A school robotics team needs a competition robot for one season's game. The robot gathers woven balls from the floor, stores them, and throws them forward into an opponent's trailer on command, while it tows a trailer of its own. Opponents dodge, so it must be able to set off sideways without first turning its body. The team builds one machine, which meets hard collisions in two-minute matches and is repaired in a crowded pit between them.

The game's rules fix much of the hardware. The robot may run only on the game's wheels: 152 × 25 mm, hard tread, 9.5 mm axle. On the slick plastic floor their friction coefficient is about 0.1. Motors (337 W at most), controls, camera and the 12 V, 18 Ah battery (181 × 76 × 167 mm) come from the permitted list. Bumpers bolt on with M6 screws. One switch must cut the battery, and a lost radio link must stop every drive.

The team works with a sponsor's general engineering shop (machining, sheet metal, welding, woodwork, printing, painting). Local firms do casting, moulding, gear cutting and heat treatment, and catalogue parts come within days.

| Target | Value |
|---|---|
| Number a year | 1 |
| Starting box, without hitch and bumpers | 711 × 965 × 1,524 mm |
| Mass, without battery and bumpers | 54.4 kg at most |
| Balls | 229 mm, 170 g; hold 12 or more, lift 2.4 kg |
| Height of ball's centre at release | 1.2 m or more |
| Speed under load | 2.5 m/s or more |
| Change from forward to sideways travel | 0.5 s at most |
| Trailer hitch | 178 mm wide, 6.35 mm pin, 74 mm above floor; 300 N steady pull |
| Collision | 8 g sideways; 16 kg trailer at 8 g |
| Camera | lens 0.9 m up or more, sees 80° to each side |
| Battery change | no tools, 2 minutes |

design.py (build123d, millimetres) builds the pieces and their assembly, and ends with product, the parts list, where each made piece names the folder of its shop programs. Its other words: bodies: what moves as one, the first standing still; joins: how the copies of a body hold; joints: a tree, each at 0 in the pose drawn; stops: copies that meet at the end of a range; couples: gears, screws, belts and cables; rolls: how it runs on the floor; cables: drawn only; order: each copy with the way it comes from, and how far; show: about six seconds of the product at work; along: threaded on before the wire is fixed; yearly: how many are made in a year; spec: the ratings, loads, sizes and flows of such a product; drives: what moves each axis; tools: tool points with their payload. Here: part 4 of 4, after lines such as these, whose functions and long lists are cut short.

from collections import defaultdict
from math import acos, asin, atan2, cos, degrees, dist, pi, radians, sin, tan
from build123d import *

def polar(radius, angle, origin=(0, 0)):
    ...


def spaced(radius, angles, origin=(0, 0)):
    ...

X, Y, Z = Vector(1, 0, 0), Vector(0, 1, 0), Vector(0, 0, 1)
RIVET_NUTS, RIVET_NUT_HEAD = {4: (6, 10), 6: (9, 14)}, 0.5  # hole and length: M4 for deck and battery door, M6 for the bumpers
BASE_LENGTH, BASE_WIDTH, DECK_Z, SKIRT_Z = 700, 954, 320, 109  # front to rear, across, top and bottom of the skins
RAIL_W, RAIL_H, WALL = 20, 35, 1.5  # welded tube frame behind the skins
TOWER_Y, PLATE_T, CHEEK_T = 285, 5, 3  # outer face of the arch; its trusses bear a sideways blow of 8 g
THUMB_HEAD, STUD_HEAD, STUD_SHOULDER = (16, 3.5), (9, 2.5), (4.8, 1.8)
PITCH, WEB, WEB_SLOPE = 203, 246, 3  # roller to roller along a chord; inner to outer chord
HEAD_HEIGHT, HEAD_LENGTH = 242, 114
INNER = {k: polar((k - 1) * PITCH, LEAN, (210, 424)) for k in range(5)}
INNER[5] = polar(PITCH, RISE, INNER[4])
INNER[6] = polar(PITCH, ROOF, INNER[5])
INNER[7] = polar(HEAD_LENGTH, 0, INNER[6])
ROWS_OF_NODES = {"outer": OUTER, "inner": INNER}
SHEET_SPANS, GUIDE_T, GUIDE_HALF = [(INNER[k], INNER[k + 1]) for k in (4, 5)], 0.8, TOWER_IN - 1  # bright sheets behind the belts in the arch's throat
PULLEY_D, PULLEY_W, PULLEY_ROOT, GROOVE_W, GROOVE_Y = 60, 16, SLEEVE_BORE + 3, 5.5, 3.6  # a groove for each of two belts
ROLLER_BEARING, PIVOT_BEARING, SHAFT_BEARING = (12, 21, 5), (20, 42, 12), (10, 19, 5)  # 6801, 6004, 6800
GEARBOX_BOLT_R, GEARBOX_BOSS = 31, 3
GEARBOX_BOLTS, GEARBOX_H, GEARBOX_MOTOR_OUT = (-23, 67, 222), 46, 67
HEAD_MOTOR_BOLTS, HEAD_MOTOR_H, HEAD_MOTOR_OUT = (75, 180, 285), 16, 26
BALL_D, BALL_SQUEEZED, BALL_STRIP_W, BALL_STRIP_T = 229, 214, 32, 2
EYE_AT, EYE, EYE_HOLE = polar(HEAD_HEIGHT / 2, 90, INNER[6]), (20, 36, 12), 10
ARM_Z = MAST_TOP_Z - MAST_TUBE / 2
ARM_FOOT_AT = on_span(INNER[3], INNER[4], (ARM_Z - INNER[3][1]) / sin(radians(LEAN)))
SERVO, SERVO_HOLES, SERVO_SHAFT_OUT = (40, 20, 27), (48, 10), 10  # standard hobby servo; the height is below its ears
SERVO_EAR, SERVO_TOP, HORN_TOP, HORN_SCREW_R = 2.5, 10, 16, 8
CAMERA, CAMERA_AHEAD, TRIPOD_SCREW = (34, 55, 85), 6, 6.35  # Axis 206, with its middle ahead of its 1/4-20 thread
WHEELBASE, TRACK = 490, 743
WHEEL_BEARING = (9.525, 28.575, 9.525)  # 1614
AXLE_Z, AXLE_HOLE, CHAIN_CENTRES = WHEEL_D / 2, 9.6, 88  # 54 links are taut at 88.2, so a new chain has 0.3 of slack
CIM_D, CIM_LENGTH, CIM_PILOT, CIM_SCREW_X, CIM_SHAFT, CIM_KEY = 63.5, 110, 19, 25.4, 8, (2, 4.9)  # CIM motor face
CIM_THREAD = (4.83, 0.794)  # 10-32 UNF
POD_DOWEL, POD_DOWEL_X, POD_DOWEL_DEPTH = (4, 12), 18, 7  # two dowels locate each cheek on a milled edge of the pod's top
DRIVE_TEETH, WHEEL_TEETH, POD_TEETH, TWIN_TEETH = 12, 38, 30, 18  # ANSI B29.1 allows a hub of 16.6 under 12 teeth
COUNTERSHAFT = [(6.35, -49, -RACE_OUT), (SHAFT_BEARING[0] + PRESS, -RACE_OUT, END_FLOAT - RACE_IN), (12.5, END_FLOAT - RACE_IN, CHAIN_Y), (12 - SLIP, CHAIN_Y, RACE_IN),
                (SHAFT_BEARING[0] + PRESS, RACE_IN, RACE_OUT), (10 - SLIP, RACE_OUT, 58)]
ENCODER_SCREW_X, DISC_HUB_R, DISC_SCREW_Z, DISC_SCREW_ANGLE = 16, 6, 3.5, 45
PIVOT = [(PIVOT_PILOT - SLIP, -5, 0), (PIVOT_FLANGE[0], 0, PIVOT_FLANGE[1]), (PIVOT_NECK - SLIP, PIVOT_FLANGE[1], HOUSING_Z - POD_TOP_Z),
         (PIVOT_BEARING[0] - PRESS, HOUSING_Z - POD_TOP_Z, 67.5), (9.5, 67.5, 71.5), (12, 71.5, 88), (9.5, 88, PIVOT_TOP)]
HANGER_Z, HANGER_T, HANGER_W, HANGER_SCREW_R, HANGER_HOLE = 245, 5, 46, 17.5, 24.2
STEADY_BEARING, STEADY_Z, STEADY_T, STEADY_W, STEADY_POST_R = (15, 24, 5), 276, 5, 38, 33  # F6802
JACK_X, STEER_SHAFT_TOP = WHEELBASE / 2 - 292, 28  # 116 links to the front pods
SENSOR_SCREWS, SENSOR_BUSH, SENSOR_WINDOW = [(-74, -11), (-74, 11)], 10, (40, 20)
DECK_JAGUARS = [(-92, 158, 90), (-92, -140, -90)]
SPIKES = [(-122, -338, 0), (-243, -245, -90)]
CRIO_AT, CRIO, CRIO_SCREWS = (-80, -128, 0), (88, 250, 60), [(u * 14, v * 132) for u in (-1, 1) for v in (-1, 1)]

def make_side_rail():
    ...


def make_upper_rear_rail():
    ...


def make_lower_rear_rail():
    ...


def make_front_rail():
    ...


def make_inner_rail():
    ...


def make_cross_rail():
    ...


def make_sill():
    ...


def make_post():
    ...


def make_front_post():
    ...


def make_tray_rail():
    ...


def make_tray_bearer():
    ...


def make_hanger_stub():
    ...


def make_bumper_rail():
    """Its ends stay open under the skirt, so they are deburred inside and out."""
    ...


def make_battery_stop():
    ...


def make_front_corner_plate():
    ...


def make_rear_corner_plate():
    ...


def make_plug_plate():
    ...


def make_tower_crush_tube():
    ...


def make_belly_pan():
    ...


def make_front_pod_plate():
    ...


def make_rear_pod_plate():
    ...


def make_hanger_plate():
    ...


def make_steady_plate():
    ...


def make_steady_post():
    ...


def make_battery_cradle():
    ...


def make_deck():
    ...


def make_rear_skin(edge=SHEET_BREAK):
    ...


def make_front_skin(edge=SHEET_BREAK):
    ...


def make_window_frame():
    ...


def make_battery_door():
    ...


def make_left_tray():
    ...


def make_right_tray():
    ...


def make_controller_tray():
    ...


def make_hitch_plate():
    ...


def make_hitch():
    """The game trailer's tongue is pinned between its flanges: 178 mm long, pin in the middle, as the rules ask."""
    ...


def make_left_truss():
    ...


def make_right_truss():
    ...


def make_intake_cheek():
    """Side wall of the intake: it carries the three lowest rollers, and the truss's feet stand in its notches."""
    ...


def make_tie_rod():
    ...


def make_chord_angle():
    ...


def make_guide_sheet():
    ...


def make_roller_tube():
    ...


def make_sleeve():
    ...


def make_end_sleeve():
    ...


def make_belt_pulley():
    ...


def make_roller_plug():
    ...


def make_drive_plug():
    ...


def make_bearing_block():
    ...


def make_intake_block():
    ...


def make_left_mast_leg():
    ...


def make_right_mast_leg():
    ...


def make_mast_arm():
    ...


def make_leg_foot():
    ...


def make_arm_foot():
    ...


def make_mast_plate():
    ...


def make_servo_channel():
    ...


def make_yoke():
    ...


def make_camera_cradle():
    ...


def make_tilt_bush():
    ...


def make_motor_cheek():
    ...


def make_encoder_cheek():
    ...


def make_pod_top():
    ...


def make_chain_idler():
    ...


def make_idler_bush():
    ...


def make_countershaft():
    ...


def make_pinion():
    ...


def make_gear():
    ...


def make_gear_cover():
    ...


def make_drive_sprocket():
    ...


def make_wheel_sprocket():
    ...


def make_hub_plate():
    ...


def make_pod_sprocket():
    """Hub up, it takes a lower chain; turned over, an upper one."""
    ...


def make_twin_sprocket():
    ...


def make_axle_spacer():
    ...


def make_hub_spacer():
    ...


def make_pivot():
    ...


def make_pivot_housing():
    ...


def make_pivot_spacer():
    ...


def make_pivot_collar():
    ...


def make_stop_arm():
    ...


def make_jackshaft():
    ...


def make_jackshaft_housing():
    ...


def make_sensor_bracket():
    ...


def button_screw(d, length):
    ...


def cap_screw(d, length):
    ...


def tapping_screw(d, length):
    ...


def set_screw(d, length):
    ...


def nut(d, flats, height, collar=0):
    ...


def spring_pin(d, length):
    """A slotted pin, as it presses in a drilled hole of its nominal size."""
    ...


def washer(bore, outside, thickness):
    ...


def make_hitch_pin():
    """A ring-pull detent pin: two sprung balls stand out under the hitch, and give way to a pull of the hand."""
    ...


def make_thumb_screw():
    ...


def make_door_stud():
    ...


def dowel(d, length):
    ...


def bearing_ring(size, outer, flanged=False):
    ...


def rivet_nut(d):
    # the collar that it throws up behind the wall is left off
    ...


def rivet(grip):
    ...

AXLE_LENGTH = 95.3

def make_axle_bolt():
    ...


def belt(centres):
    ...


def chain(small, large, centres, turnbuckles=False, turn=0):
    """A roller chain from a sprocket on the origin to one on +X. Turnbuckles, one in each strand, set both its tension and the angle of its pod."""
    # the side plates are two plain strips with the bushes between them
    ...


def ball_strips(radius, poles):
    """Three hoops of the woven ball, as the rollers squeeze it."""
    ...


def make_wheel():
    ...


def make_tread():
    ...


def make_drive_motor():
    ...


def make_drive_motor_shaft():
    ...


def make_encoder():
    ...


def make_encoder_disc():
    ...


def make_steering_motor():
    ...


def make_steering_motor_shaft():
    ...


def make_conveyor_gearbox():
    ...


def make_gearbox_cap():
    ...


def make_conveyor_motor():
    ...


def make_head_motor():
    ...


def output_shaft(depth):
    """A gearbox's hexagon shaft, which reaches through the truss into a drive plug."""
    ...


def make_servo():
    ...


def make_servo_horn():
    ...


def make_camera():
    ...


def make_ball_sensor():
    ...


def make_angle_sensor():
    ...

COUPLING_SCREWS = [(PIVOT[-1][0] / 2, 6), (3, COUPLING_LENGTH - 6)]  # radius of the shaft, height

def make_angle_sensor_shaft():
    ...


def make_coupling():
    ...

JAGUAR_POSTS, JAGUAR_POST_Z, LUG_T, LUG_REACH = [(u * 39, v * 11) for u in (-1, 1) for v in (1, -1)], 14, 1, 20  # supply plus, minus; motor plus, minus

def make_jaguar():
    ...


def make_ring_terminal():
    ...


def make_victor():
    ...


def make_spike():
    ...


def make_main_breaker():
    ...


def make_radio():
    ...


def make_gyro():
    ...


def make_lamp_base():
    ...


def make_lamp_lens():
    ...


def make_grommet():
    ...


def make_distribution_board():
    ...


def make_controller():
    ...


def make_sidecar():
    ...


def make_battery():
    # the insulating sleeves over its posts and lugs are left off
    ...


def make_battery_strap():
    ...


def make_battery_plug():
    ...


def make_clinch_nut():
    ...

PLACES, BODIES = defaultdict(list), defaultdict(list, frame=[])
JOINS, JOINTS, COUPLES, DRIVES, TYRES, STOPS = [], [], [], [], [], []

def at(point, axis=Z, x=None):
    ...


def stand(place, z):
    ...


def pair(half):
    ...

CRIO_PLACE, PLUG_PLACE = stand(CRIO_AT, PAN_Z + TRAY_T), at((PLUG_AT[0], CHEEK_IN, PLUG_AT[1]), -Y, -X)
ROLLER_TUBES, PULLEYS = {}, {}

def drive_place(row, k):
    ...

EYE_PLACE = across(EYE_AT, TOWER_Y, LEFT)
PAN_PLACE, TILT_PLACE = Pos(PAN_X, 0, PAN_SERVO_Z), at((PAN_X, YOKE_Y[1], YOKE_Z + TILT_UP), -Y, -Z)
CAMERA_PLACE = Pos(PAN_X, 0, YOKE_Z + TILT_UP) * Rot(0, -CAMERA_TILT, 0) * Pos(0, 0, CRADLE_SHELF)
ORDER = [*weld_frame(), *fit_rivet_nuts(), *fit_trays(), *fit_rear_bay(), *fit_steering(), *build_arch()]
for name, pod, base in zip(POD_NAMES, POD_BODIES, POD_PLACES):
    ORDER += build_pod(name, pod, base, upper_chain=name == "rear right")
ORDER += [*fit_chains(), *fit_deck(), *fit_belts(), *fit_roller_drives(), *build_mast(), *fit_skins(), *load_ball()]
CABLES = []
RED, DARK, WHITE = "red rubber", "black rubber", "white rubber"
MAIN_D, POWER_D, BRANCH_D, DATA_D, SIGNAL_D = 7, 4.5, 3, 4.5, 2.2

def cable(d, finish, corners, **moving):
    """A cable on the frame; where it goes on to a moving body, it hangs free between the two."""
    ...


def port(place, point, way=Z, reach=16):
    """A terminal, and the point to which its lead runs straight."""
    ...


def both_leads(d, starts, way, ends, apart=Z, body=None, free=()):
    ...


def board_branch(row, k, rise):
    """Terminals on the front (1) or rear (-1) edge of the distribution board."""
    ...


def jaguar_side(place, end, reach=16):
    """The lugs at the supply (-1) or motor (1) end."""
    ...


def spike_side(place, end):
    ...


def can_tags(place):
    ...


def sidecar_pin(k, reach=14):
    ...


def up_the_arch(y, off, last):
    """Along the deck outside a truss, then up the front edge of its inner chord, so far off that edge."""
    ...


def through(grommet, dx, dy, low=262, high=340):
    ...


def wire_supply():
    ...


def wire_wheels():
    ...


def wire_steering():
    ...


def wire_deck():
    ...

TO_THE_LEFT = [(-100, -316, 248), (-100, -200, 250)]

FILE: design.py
def wire_arch():
    far, near = (stand(place, DECK_Z) for place in DECK_JAGUARS)
    cans = [can_tags(drive_place(row, 2) * at((GEARBOX_MOTOR_OUT, 0, GEARBOX_BOSS), -Z)) for row in ("outer", "inner")]
    both_leads(POWER_D, jaguar_side(far, 1, 24), [(-95, 252, 440), (-150, 235, 505), (-200, 195, 520)], cans[0], X)
    both_leads(POWER_D, jaguar_side(near, 1, 40), [(-88, -300, 324), *up_the_arch(-TOWER_Y - 0.5, 10, 2)[:-3], (182, -262, 600), (168, -205, 640)], cans[1], Y)
    first, second = (stand(place, DECK_Z) for place in SPIKES)
    cans = [can_tags(drive_place(row, k) * Pos(HEAD_MOTOR_OUT, 0, HEAD_MOTOR_H)) for row, k in (("inner", 7), ("outer", 8))]
    (x, z), y = INNER[6], 1.5 - TOWER_Y
    both_leads(BRANCH_D, spike_side(first, 1), [*up_the_arch(y, 5.2, 6)[:-1], (x + 55, y, z - 35), (x + 62, -330, z - 45), (x + 66, -386, z - 45)], cans[0], Y)
    upright_edge = [(x - 22, y - 10, z - 42), (x - 22, y - 7, z + 175), (x - 10, -330, z + 195), (x + 5, -385, z + 215)]
    both_leads(BRANCH_D, spike_side(second, 1), [(-180, -310, 323), (-150, -286, 345), (-100, -286, 345), *up_the_arch(y, 2, 6)[:-4], *upright_edge], cans[1], Y)
    eye = port(EYE_PLACE, (-EYE[0] / 2, 0, EYE[2] / 2), -X, 12)
    cable(SIGNAL_D, DARK, sidecar_pin(-8) + [*TO_THE_LEFT, *through(4, 0, -7, 250, 345), *up_the_arch(TOWER_Y + 2, 2, 6)[:-4], (x - 22, TOWER_Y + 6, z - 42), *eye[::-1]])


def wire_mast():
    def climb(k, start):
        y, off = TOWER_Y + (2, 2, -2, -2)[k], (4.4, 6.8, 7, 3)[k]
        arm = [(ARM_FOOT_AT[0] + 12 + off, y, ARM_Z + 26 + 2 * k), (75, 170 - 5 * k, 880 + 3 * k), (165, 70 - 3 * k, 882 + 4 * k)]
        return [*start, *through(4, *polar(5, 70 * k - 70), 250, 348), *up_the_arch(y, off, 3), *arm]

    back = [port(CAMERA_PLACE, (CAMERA_AHEAD - CAMERA[0] / 2, y, 37), -X, 14) for y in (8, -8)]
    cable(DATA_D, WHITE, climb(3, port(CRIO_PLACE, (10, 105, CRIO[2]), reach=60)) + [(184, -35, 902), (178, -20, 945)], **{"camera tilt": back[0][::-1]})
    cable(BRANCH_D, DARK, climb(2, board_branch(-1, 7, 75)[0] + [(-128, -70, 232)]) + [(192, -42, 896), (188, -30, 938)], **{"camera tilt": back[1][::-1]})
    cable(SIGNAL_D, RED, climb(0, sidecar_pin(-6) + TO_THE_LEFT) + port(PAN_PLACE, (SERVO_SHAFT_OUT - SERVO[0] / 2, 0, -20), -X, 30)[::-1])
    cable(SIGNAL_D, RED, climb(1, sidecar_pin(-7) + TO_THE_LEFT) + [(174, -20, 892), (170, 15, 925), (186, 55, 925)], **{"camera pan": port(TILT_PLACE, (SERVO_SHAFT_OUT + SERVO[0] / 2, 0, -20), X, 10)[::-1]})


for wire in (wire_supply, wire_wheels, wire_steering, wire_deck, wire_arch, wire_mast):
    wire()


def copies(name, piece):
    return [place * piece for place in PLACES[name]]


if __name__ == "__main__":
    assembly = Compound(children=[
        *copies("Side rail", make_side_rail()),  # Side rail
        *copies("Upper rear rail", make_upper_rear_rail()),  # Upper rear rail
        *copies("Lower rear rail", make_lower_rear_rail()),  # Lower rear rail
        *copies("Front rail", make_front_rail()),  # Front rail
        *copies("Inner rail", make_inner_rail()),  # Inner rail
        *copies("Cross rail", make_cross_rail()),  # Cross rail
        *copies("Sill", make_sill()),  # Sill
        *copies("Post", make_post()),  # Post
        *copies("Front post", make_front_post()),  # Front post
        *copies("Tray rail", make_tray_rail()),  # Tray rail
        *copies("Tray bearer", make_tray_bearer()),  # Tray bearer
        *copies("Hanger stub", make_hanger_stub()),  # Hanger stub
        *copies("Bumper rail", make_bumper_rail()),  # Bumper rail
        *copies("Battery stop", make_battery_stop()),  # Battery stop
        *copies("Front corner plate", make_front_corner_plate()),  # Front corner plate
        *copies("Rear corner plate", make_rear_corner_plate()),  # Rear corner plate
        *copies("Plug plate", make_plug_plate()),  # Plug plate
        *copies("Tower crush tube", make_tower_crush_tube()),  # Tower crush tube
        *copies("Front pod plate", make_front_pod_plate()),  # Front pod plate
        *copies("Rear pod plate", make_rear_pod_plate()),  # Rear pod plate
        *copies("Hanger plate", make_hanger_plate()),  # Hanger plate
        *copies("Steady plate", make_steady_plate()),  # Steady plate
        *copies("Steady post", make_steady_post()),  # Steady post
        *copies("Hitch plate", make_hitch_plate()),  # Hitch plate
        *copies("Left truss", make_left_truss()),  # Left truss
        *copies("Right truss", make_right_truss()),  # Right truss
        *copies("Intake cheek", make_intake_cheek()),  # Intake cheek
        *copies("Tie rod", make_tie_rod()),  # Tie rod
        *copies("Chord angle", make_chord_angle()),  # Chord angle
        *copies("Guide sheet", make_guide_sheet()),  # Guide sheet
        *copies("Roller tube", make_roller_tube()),  # Roller tube
        *copies("Roller plug", make_roller_plug()),  # Roller plug
        *copies("Drive plug", make_drive_plug()),  # Drive plug
        *copies("Bearing block", make_bearing_block()),  # Bearing block
        *copies("Intake block", make_intake_block()),  # Intake block
        *copies("Left mast leg", make_left_mast_leg()),  # Left mast leg
        *copies("Right mast leg", make_right_mast_leg()),  # Right mast leg
        *copies("Mast arm", make_mast_arm()),  # Mast arm
        *copies("Leg foot", make_leg_foot()),  # Leg foot
        *copies("Arm foot", make_arm_foot()),  # Arm foot
        *copies("Mast plate", make_mast_plate()),  # Mast plate
        *copies("Tilt bush", make_tilt_bush()),  # Tilt bush
        *copies("Motor cheek", make_motor_cheek()),  # Motor cheek
        *copies("Encoder cheek", make_encoder_cheek()),  # Encoder cheek
        *copies("Pod top", make_pod_top()),  # Pod top
        *copies("Hub plate", make_hub_plate()),  # Hub plate
        *copies("Idler bush", make_idler_bush()),  # Idler bush
        *copies("Chain idler", make_chain_idler()),  # Chain idler
        *copies("Axle spacer", make_axle_spacer()),  # Axle spacer
        *copies("Hub spacer", make_hub_spacer()),  # Hub spacer
        *copies("Pivot spacer", make_pivot_spacer()),  # Pivot spacer
        *copies("Pivot collar", make_pivot_collar()),  # Pivot collar
        *copies("Stop arm", make_stop_arm()),  # Stop arm
        *copies("Jackshaft housing", make_jackshaft_housing()),  # Jackshaft housing
        *copies("Belly pan", make_belly_pan()),  # Belly pan
        *copies("Battery cradle", make_battery_cradle()),  # Battery cradle
        *copies("Rear skin", make_rear_skin()),  # Rear skin
        *copies("Front skin", make_front_skin()),  # Front skin
        *copies("Hitch", make_hitch()),  # Hitch
        *copies("Servo channel", make_servo_channel()),  # Servo channel
        *copies("Yoke", make_yoke()),  # Yoke
        *copies("Camera cradle", make_camera_cradle()),  # Camera cradle
        *copies("Sensor bracket", make_sensor_bracket()),  # Sensor bracket
        *copies("Gear", make_gear()),  # Gear
        *copies("Wheel sprocket", make_wheel_sprocket()),  # Wheel sprocket
        *copies("Pod sprocket", make_pod_sprocket()),  # Pod sprocket
        *copies("Twin sprocket", make_twin_sprocket()),  # Twin sprocket
        *copies("Pivot", make_pivot()),  # Pivot
        *copies("Pivot housing", make_pivot_housing()),  # Pivot housing
        *copies("Countershaft", make_countershaft()),  # Countershaft
        *copies("Pinion", make_pinion()),  # Pinion
        *copies("Drive sprocket", make_drive_sprocket()),  # Drive sprocket
        *copies("Jackshaft", make_jackshaft()),  # Jackshaft
        *copies("Deck", make_deck()),  # Deck
        *copies("Window frame", make_window_frame()),  # Window frame
        *copies("Battery door", make_battery_door()),  # Battery door
        *copies("Left tray", make_left_tray()),  # Left tray
        *copies("Right tray", make_right_tray()),  # Right tray
        *copies("Controller tray", make_controller_tray()),  # Controller tray
        *copies("Gear cover", make_gear_cover()),  # Gear cover
        *copies("Sleeve", make_sleeve()),  # Sleeve
        *copies("End sleeve", make_end_sleeve()),  # End sleeve
        *copies("Belt pulley", make_belt_pulley()),  # Belt pulley
        *copies("Wheel", make_wheel()),  # Wheel
        *copies("Tread", make_tread()),  # Tread
        *copies("Drive motor", make_drive_motor()),  # Drive motor
        *copies("Drive motor shaft", make_drive_motor_shaft()),  # Drive motor shaft
        *copies("Encoder", make_encoder()),  # Encoder
        *copies("Encoder disc", make_encoder_disc()),  # Encoder disc
        *copies("Steering motor", make_steering_motor()),  # Steering motor
        *copies("Steering motor shaft", make_steering_motor_shaft()),  # Steering motor shaft
        *copies("Conveyor gearbox", make_conveyor_gearbox()),  # Conveyor gearbox
        *copies("Gearbox cap", make_gearbox_cap()),  # Gearbox cap
        *copies("Conveyor motor", make_conveyor_motor()),  # Conveyor motor
        *copies("Head motor", make_head_motor()),  # Head motor
        *copies("Servo", make_servo()),  # Servo
        *copies("Servo horn", make_servo_horn()),  # Servo horn
        *copies("Camera", make_camera()),  # Camera
        *copies("Ball sensor", make_ball_sensor()),  # Ball sensor
        *copies("Angle sensor", make_angle_sensor()),  # Angle sensor
        *copies("Angle sensor shaft", make_angle_sensor_shaft()),  # Angle sensor shaft
        *copies("Coupling", make_coupling()),  # Coupling
        *copies("Jaguar", make_jaguar()),  # Jaguar
        *copies("Ring terminal", make_ring_terminal()),  # Ring terminal
        *copies("Victor", make_victor()),  # Victor
        *copies("Spike relay", make_spike()),  # Spike relay
        *copies("Main breaker", make_main_breaker()),  # Main breaker
        *copies("Radio", make_radio()),  # Radio
        *copies("Gyro", make_gyro()),  # Gyro
        *copies("Lamp base", make_lamp_base()),  # Lamp base
        *copies("Lamp lens", make_lamp_lens()),  # Lamp lens
        *copies("Grommet", make_grommet()),  # Grommet
        *copies("Distribution board", make_distribution_board()),  # Distribution board
        *copies("Controller", make_controller()),  # Controller
        *copies("Sidecar", make_sidecar()),  # Sidecar
        *copies("Battery", make_battery()),  # Battery
        *copies("Battery strap", make_battery_strap()),  # Battery strap
        *copies("Battery plug", make_battery_plug()),  # Battery plug
        *copies("Rivet", rivet(PLATE_T + WALL)),  # Rivet
        *copies("Sheet rivet", rivet(GUIDE_T + WALL)),  # Sheet rivet
        *copies("Rivet nut", rivet_nut(4)),  # Rivet nut
        *copies("Bumper nut", rivet_nut(6)),  # Bumper nut
        *copies("Thumb screw", make_thumb_screw()),  # Thumb screw
        *copies("Door stud", make_door_stud()),  # Door stud
        *copies("Dowel 4x12", dowel(*POD_DOWEL)),  # Dowel 4x12
        *copies("Axle bolt", make_axle_bolt()),  # Axle bolt
        *copies("Conveyor gearbox shaft", output_shaft(20)),  # Conveyor gearbox shaft
        *copies("Head motor shaft", output_shaft(14)),  # Head motor shaft
        *copies("Belt", belt(PITCH)),  # Belt
        *copies("Head belt", belt(HEAD_LENGTH)),  # Head belt
        *copies("Wheel chain", chain(DRIVE_TEETH, WHEEL_TEETH, CHAIN_CENTRES)),  # Wheel chain
        *copies("Front chain", chain(TWIN_TEETH, POD_TEETH, WHEELBASE / 2 - JACK_X, True)),  # Front chain
        *copies("Cross chain", chain(TWIN_TEETH, TWIN_TEETH, TRACK, True, 90)),  # Cross chain
        *copies("Rear chain", chain(TWIN_TEETH, POD_TEETH, TRACK / 2, True)),  # Rear chain
        *copies("Ball outer strips", ball_strips(BALL_SQUEEZED / 2, [(0, 1, 0), (1, 0.1, 0), (-0.4, 0.2, 0.9)])),  # Ball outer strips
        *copies("Ball inner strips", ball_strips(BALL_SQUEEZED / 2 - BALL_STRIP_T, [(0.6, 0.6, 0.5), (-0.7, 0.6, 0.3), (0.2, -0.6, 0.75)])),  # Ball inner strips
        *copies("Axle nut", nut(WHEEL_BEARING[0], 14.3, 8, 3)),  # Axle nut
        *copies("Lamp nut", nut(22, 28, 6)),  # Lamp nut
        *copies("Sensor nut", nut(SENSOR_BUSH, 16, 5)),  # Sensor nut
        *copies("Lock nut M12", nut(12, 18, 10.8, 3.6)),  # Lock nut M12
        *copies("Motor screw", button_screw(CIM_THREAD[0], 12.7)),  # Motor screw
        *copies("Camera screw", button_screw(TRIPOD_SCREW, 7.9)),  # Camera screw
        *copies("Flanged bearing inner ring", bearing_ring(SHAFT_BEARING, outer=False)),  # Flanged bearing inner ring
        *copies("Flanged bearing outer ring", bearing_ring(SHAFT_BEARING, outer=True, flanged=True)),  # Flanged bearing outer ring
        *copies("Steady bearing inner ring", bearing_ring(STEADY_BEARING, outer=False)),  # Steady bearing inner ring
        *copies("Steady bearing outer ring", bearing_ring(STEADY_BEARING, outer=True, flanged=True)),  # Steady bearing outer ring
        *copies("Lock nut M4", nut(4, 7, 3.2, 1.8)),  # Lock nut M4
        *copies("Lock nut M5", nut(5, 8, 4.7, 1.5)),  # Lock nut M5
        *copies("Lock nut M6", nut(6, 10, 5.2, 1.8)),  # Lock nut M6
        *copies("Hitch pin", make_hitch_pin()),  # Hitch pin
        *copies("Washer M5", washer(5.3, 10, 1)),  # Washer M5
        *copies("Clinch nut M4", make_clinch_nut()),  # Clinch nut M4
        *copies("Roller bearing inner ring", bearing_ring(ROLLER_BEARING, outer=False)),  # Roller bearing inner ring
        *copies("Roller bearing outer ring", bearing_ring(ROLLER_BEARING, outer=True)),  # Roller bearing outer ring
        *copies("Pivot bearing inner ring", bearing_ring(PIVOT_BEARING, outer=False)),  # Pivot bearing inner ring
        *copies("Pivot bearing outer ring", bearing_ring(PIVOT_BEARING, outer=True)),  # Pivot bearing outer ring
        *copies("Shaft bearing inner ring", bearing_ring(SHAFT_BEARING, outer=False)),  # Shaft bearing inner ring
        *copies("Shaft bearing outer ring", bearing_ring(SHAFT_BEARING, outer=True)),  # Shaft bearing outer ring
        *copies("Wheel bearing inner ring", bearing_ring(WHEEL_BEARING, outer=False)),  # Wheel bearing inner ring
        *copies("Wheel bearing outer ring", bearing_ring(WHEEL_BEARING, outer=True)),  # Wheel bearing outer ring
        *copies("Button screw M3x6", button_screw(3, 6)),  # Button screw M3x6
        *copies("Button screw M3x8", button_screw(3, 8)),  # Button screw M3x8
        *copies("Button screw M3x16", button_screw(3, 16)),  # Button screw M3x16
        *copies("Button screw M4x10", button_screw(4, 10)),  # Button screw M4x10
        *copies("Button screw M4x12", button_screw(4, 12)),  # Button screw M4x12
        *copies("Button screw M4x16", button_screw(4, 16)),  # Button screw M4x16
        *copies("Button screw M4x6", button_screw(4, 6)),  # Button screw M4x6
        *copies("Button screw M5x10", button_screw(5, 10)),  # Button screw M5x10
        *copies("Button screw M5x25", button_screw(5, 25)),  # Button screw M5x25
        *copies("Button screw M5x30", button_screw(5, 30)),  # Button screw M5x30
        *copies("Button screw M5x35", button_screw(5, 35)),  # Button screw M5x35
        *copies("Button screw M5x50", button_screw(5, 50)),  # Button screw M5x50
        *copies("Button screw M6x16", button_screw(6, 16)),  # Button screw M6x16
        *copies("Button screw M6x20", button_screw(6, 20)),  # Button screw M6x20

        *copies("Button screw M6x45", button_screw(6, 45)),  # Button screw M6x45
        *copies("Cap screw M4x16", cap_screw(4, 16)),  # Cap screw M4x16
        *copies("Cap screw M4x30", cap_screw(4, 30)),  # Cap screw M4x30
        *copies("Cap screw M4x60", cap_screw(4, 60)),  # Cap screw M4x60
        *copies("Cap screw M5x12", cap_screw(5, 12)),  # Cap screw M5x12
        *copies("Set screw M3x3", set_screw(3, 3)),  # Set screw M3x3
        *copies("Set screw M4x4", set_screw(4, 4)),  # Set screw M4x4
        *copies("Set screw M4x5", set_screw(4, 5)),  # Set screw M4x5
        *copies("Spring pin 3x16", spring_pin(3, 16)),  # Spring pin 3x16
        *copies("Spring pin 3x20", spring_pin(3, 20)),  # Spring pin 3x20
        *copies("Spring pin 4x20", spring_pin(4, 20)),  # Spring pin 4x20
        *copies("Spring pin 6x16", spring_pin(6, 16)),  # Spring pin 6x16
        *copies("Tapping screw 2.9x6.5", tapping_screw(2.9, 6.5)),  # Tapping screw 2.9x6.5
        *copies("Tapping screw 4.2x13", tapping_screw(4.2, 13)),  # Tapping screw 4.2x13
        *copies("Tapping screw 4.2x9.5", tapping_screw(4.2, 9.5)),  # Tapping screw 4.2x9.5
    ])


# ---------------------------------------------------------------- the product

def tapped(d, pitch, points, z0, z1):
    return [{"male": False, "d": d, "pitch": pitch, "from": [x, y, z0], "to": [x, y, z1]} for x, y in points]


def radial(d, pitch, outside, ends):
    return [{"male": False, "d": d, "pitch": pitch, "from": [outside, 0, z], "to": [r, 0, z]} for r, z in ends]


def stud(d, pitch, z0, z1):
    return [{"male": True, "d": d, "pitch": pitch, "from": [0, 0, z0], "to": [0, 0, z1]}]


def bought(name, material, finish, grams, **more):
    return {"bought": name, "material": material, "finish": finish, "grams": grams, **more}


STRUCTURE, SHEET, HARD = (("aluminium " + grade, "aluminium") for grade in ("6061-T6", "5052-H32", "7075-T6"))
PAINTED, PRINTED = (SHEET[0], "#7f9bb8 paint"), ("PETG", "black plastic")
STEEL, CLEAR_PC, LATEX = ("alloy steel 42CrMo4", "blackened steel"), ("PC", "clear"), ("rubber NR", "#a89a58 plastic")
STOCK = {
    STRUCTURE: ["Side rail", "Upper rear rail", "Lower rear rail", "Front rail", "Inner rail", "Cross rail", "Sill", "Post", "Front post", "Tray rail",
        "Tray bearer", "Hanger stub", "Bumper rail", "Tower crush tube", "Front pod plate", "Rear pod plate", "Hanger plate",
        "Hitch plate", "Left truss", "Right truss", "Intake cheek", "Tie rod", "Chord angle", "Roller tube", "Roller plug", "Drive plug",
        "Bearing block", "Left mast leg", "Right mast leg", "Mast arm", "Leg foot", "Arm foot", "Mast plate", "Tilt bush", "Motor cheek",
        "Encoder cheek", "Pod top", "Axle spacer", "Hub spacer", "Pivot spacer", "Pivot collar", "Stop arm", "Jackshaft housing",
        "Battery stop", "Front corner plate", "Rear corner plate", "Plug plate", "Steady plate", "Steady post", "Intake block", "Hub plate", "Idler bush"],
    SHEET: ["Belly pan", "Battery cradle", "Rear skin", "Front skin", "Hitch", "Servo channel", "Yoke", "Camera cradle", "Sensor bracket", "Guide sheet"],
    HARD: ["Gear", "Wheel sprocket", "Pod sprocket", "Twin sprocket", "Pivot", "Pivot housing"],
    STEEL: ["Countershaft", "Pinion", "Drive sprocket", "Jackshaft"],
    PAINTED: ["Deck", "Window frame"],
    CLEAR_PC: ["Battery door", "Left tray", "Right tray", "Controller tray"],
    PRINTED: ["Gear cover"],
    LATEX: ["Sleeve", "End sleeve"],
    ("ABS", "#c4b888 plastic"): ["Belt pulley"],
    ("acetal (POM)", "white plastic"): ["Chain idler"],
}
PIECES = {name: {"folder": name.lower().replace(" ", "_"), "material": material, "finish": finish} for (material, finish), names in STOCK.items() for name in names}
PIECES["Pivot"]["threads"] = stud(12, 1.75, PIVOT[-2][2], PIVOT[-2][1])

STANDARDS = {"Button screw": "ISO7380", "Cap screw": "ISO4762", "Tapping screw": "TAPPING", "Washer": "ISO7089", "Set screw": "ISO4026",
             "Lock nut": "ISO10511", "Clinch nut": "CLINCH", "Dowel": "ISO2338"}
PIECES |= {name: {"bought": f"{STANDARDS[kind]} {size}", "finish": "zinc steel"} for name in PLACES for kind, _, size in [name.rpartition(" ")] if kind in STANDARDS}
PIECES |= {f"{use} bearing {ring} ring": {"bought": f"BEARING {number}"} for use, number in (("Roller", 6801), ("Pivot", 6004), ("Shaft", 6800)) for ring in ("inner", "outer")}
PIECES |= {name: {"bought": "slotted spring pin ISO 8752 " + name.split()[-1], "material": "spring steel", "finish": "blackened steel"} for name in PLACES if name.startswith("Spring pin")}

KIT_WHEEL, WHEEL_RACE = "kit wheel 152 x 25 with acetal tread", "ball bearing 1614ZZ 9.525 x 28.575 x 9.525"
CIM, GLOBE = "CIM motor 12 V 337 W 5310 rpm", "Globe motor 12 V 50 W with planetary gearbox, 81 rpm"
FISHER_PRICE, HEAD_GEARMOTOR = "550 motor 12 V 185 W with gearbox 22:1", "545 motor 12 V 75 W with spur gearbox 9:1"
HOBBY_SERVO, SHAFT_ENCODER, POTENTIOMETER = "hobby servo HS-322 6 V 0.3 N m", "optical kit encoder 5 V 250 lines", "potentiometer 5 k 300 degrees"
FLANGED_RACE, STEADY_RACE = "flanged ball bearing F6800ZZ 10 x 19 x 5", "flanged ball bearing F6802ZZ 15 x 24 x 5"
SIGNAL_LAMP, GAME_BALL = "amber LED signal lamp 12 V 1 W", "woven game ball 229"
BLACK, GREY = "black plastic", "#8b8880 plastic"
PIECES |= {
    "Rivet": {"bought": "RIVET 3x6.5"},
    "Sheet rivet": {"bought": "RIVET 3x2.3"},
    "Hitch pin": bought("ring-pull ball detent pin 6.35 x 44 with spring", "steel", "zinc steel", 22),
    "Thumb screw": bought("flat knurled thumb screw DIN 653 M4 x 10", "steel", "zinc steel", 6, threads=stud(4, 0.7, 0, -10)),
    "Door stud": bought("shoulder screw M4, shoulder 4.8 x 1.8", "steel", "zinc steel", 2, threads=stud(4, 0.7, -STUD_SHOULDER[1], -STUD_SHOULDER[1] - 8)),
    "Bumper nut": bought("blind rivet nut M6 with reduced head", "steel", "zinc steel", 3.5, threads=tapped(6, 1, [(0, 0)], RIVET_NUT_HEAD, -RIVET_NUTS[6][1])),
    "Steady bearing inner ring": bought(STEADY_RACE, "steel", "steel", 3),
    "Steady bearing outer ring": bought(STEADY_RACE, "steel", "steel", 5),
    "Ball sensor": bought("diffuse light sensor 5 V 0.1 W with background suppression, range set to 520 mm", "ABS", BLACK, 15),
    "Sensor nut": {"bought": "ISO4035 M10x0.75"},
    "Rivet nut": bought("blind rivet nut M4 with reduced head", "steel", "zinc steel", 1.5, threads=tapped(4, 0.7, [(0, 0)], RIVET_NUT_HEAD, -RIVET_NUTS[4][1])),
    "Motor screw": bought("button head screw 10-32 x 1/2", "steel", "zinc steel", 2.5, threads=stud(*CIM_THREAD, 0, -12.7)),
    "Camera screw": bought("button head screw 1/4-20 x 5/16", "steel", "zinc steel", 3.5, threads=stud(TRIPOD_SCREW, 1.27, 0, -7.9)),
    "Flanged bearing inner ring": bought(FLANGED_RACE, "steel", "steel", 2),
    "Flanged bearing outer ring": bought(FLANGED_RACE, "steel", "steel", 4),
    "Axle bolt": bought("hexagon bolt 3/8-16 x 3-3/4", "steel", "zinc steel", 60, threads=stud(WHEEL_BEARING[0], 1.5875, 25 - AXLE_LENGTH, -AXLE_LENGTH)),
    "Axle nut": bought("nylon-insert nut 3/8-16", "steel", "zinc steel", 8, threads=tapped(WHEEL_BEARING[0], 1.5875, [(0, 0)], 0, 8)),
    "Wheel bearing inner ring": bought(WHEEL_RACE, "steel", "steel", 9),
    "Wheel bearing outer ring": bought(WHEEL_RACE, "steel", "steel", 19),
    "Wheel": bought(KIT_WHEEL, "PC", BLACK, 170),
    "Tread": bought(KIT_WHEEL, "acetal (POM)", "white plastic", 110),
    "Drive motor": bought(CIM, "steel", "black paint", 1250, threads=tapped(*CIM_THREAD, spaced(CIM_SCREW_X, (0, 180)), 0, -10)),
    "Drive motor shaft": bought(CIM, "steel", "steel", 22),
    "Encoder": bought(SHAFT_ENCODER, "PC", BLACK, 6),
    "Encoder disc": bought(SHAFT_ENCODER, "aluminium", "aluminium", 2, threads=radial(3, 0.5, DISC_HUB_R, [(COUNTERSHAFT[0][0] / 2, DISC_SCREW_Z)])),
    "Steering motor": bought(GLOBE, "steel", "zinc steel", 540, threads=tapped(4, 0.7, spaced(HANGER_SCREW_R, (0, 180)), 0, -10)),
    "Steering motor shaft": bought(GLOBE, "steel", "steel", 25),
    "Wheel chain": bought("roller chain ANSI 25, pitch 6.35, 343 mm long", "steel", "blackened steel", 47),
    "Front chain": bought("roller chain ANSI 25, pitch 6.35, 737 mm long, with two turnbuckles", "steel", "blackened steel", 118),
    "Rear chain": bought("roller chain ANSI 25, pitch 6.35, 895 mm long, with two turnbuckles", "steel", "blackened steel", 138),
    "Cross chain": bought("roller chain ANSI 25, pitch 6.35, 1600 mm long, with two turnbuckles", "steel", "blackened steel", 228),
    "Angle sensor": bought(POTENTIOMETER, "aluminium", "aluminium", 70, threads=stud(SENSOR_BUSH, 0.75, 0, -9)),
    "Angle sensor shaft": bought(POTENTIOMETER, "steel", "steel", 9),
    "Coupling": bought("beam coupling 9.5 x 6", "aluminium", "aluminium", 16, threads=radial(4, 0.7, 9.5, COUPLING_SCREWS)),
    "Belt": bought("round polyurethane belt 5 x 535", "TPU", "#b4b8bc plastic", 12),
    "Head belt": bought("round polyurethane belt 5 x 370", "TPU", "#b4b8bc plastic", 8),
    "Conveyor gearbox": bought(FISHER_PRICE, "PA6", BLACK, 420),
    "Gearbox cap": bought(FISHER_PRICE, "PA6", "#8a8060 plastic", 15),
    "Conveyor motor": bought(FISHER_PRICE, "steel", "zinc steel", 230),
    "Conveyor gearbox shaft": bought(FISHER_PRICE, "steel", "steel", 30),
    "Head motor": bought(HEAD_GEARMOTOR, "steel", "zinc steel", 290),
    "Head motor shaft": bought(HEAD_GEARMOTOR, "steel", "steel", 23),
    "Servo": bought(HOBBY_SERVO, "ABS", BLACK, 40),
    "Servo horn": bought(HOBBY_SERVO, "aluminium", "aluminium", 6, threads=tapped(3, 0.5, pair(HORN_SCREW_R), HORN_TOP, SERVO_TOP + 1)),
    "Camera": bought("network camera Axis 206, 5 V 2.5 W", "ABS", "#d8d8d4 plastic", 120, threads=tapped(TRIPOD_SCREW, 1.27, [(0, 0)], 0, 8)),
    "Battery": bought("sealed lead-acid battery 12 V 18 Ah", "ABS", BLACK, 5900),
    "Battery strap": bought("hook-and-loop strap 25 x 600", "fabric", BLACK, 15, flexible=True),
    "Battery plug": bought("battery plug and socket SB50, 50 A", "PC", "red plastic", 90),
    "Main breaker": bought("main breaker and switch 12 V 120 A", "bakelite", "#3a1c1c plastic", 130),
    "Distribution board": bought("power distribution board 12 V with breakers of 20 to 40 A and supplies of 24, 12 and 5 V", "ABS", BLACK, 750),
    "Controller": bought("real-time controller cRIO 24 V 20 W with modules and analogue breakout", "aluminium", "#9a9c9e paint", 1900),
    "Sidecar": bought("digital sidecar 12 V with PWM, relay and lamp outputs", "ABS", GREY, 110),
    "Jaguar": bought("speed controller Jaguar 12 V 40 A with fan", "ABS", GREY, 180, threads=tapped(4, 0.7, JAGUAR_POSTS, JAGUAR_POST_Z, JAGUAR_POST_Z - 8)),
    "Ring terminal": bought("insulated ring terminal 6 mm2 M4", "copper", "yellow plastic", 2),
    "Victor": bought("speed controller Victor 12 V 40 A with fan", "ABS", BLACK, 110),
    "Spike relay": bought("H-bridge relay Spike 12 V 20 A with fuse", "ABS", BLACK, 55),
    "Radio": bought("wireless bridge 12 V 6 W", "ABS", BLACK, 200),
    "Gyro": bought("yaw rate sensor 5 V", "ABS", "#27508c plastic", 12),
    "Lamp base": bought(SIGNAL_LAMP, "PC", "#5a1414 plastic", 35, threads=stud(22, 1.5, 0, -24)),
    "Lamp lens": bought(SIGNAL_LAMP, "PC", "#ffa010 plastic", 20),
    "Lamp nut": bought("panel nut M22 x 1.5", "PA6", BLACK, 3, threads=tapped(22, 1.5, [(0, 0)], 0, 6)),
    "Grommet": bought("grommet 30 x 36", "rubber EPDM", "black rubber", 3),
    "Ball outer strips": bought(GAME_BALL, "fabric", "#f0602c plastic", 85, prop=True),
    "Ball inner strips": bought(GAME_BALL, "fabric", "#4a3c9c plastic", 85, prop=True),
}

product = {
    "name": "Luna-Tick competition robot",
    "yearly": 1,
    "pieces": PIECES,
    "bodies": dict(BODIES),
    "joins": JOINS,
    "joints": JOINTS,
    "stops": STOPS,
    "couples": COUPLES,
    "drives": DRIVES,
    "rolls": {"along": [1, 0, 0], "wheels": TYRES},
    # The belts lift 14 balls of 170 g: each run's half hangs on the rim of its driven roller
    "tools": [{"on": ROLLER_TUBES[row, 2], "at": [nodes[2][0] + way * PULLEY_ROOT / 2, 0, nodes[2][1]], "payload_kg": 1.2}
              for (row, nodes), way in zip(ROWS_OF_NODES.items(), (1, -1))],
    "cables": CABLES,
    "order": ORDER,
    "show": [
        {"move": {"roll": 300, "outer run": -720, "inner run": 720}, "seconds": 1.5},
        {"move": {"front steering": 90, "rear steering": 90, "camera pan": 45}, "seconds": 1},
        {"move": {"front steering": -30, "rear steering": 30, "camera pan": -45, "camera tilt": -30}, "seconds": 1},
        {"move": {"front steering": 0, "rear steering": 0, "camera pan": 0}, "seconds": 0.5},
        {"move": {"outer run": -2880, "inner run": 2880, "upper exit rollers": -5760, "lower exit roller": 5760}, "seconds": 2, "steady": True},
    ],
    # The length includes the hitch, which the rules' box leaves out: from the arch's knee to the front screws it is 708.4.
    "spec": {"grams": 58000, "size": [744, 961, 1502], "volts": 12,
             "loads": [{"on": "Hitch-1", "newtons": 300, "way": [-1, 0, 0]}]},
}
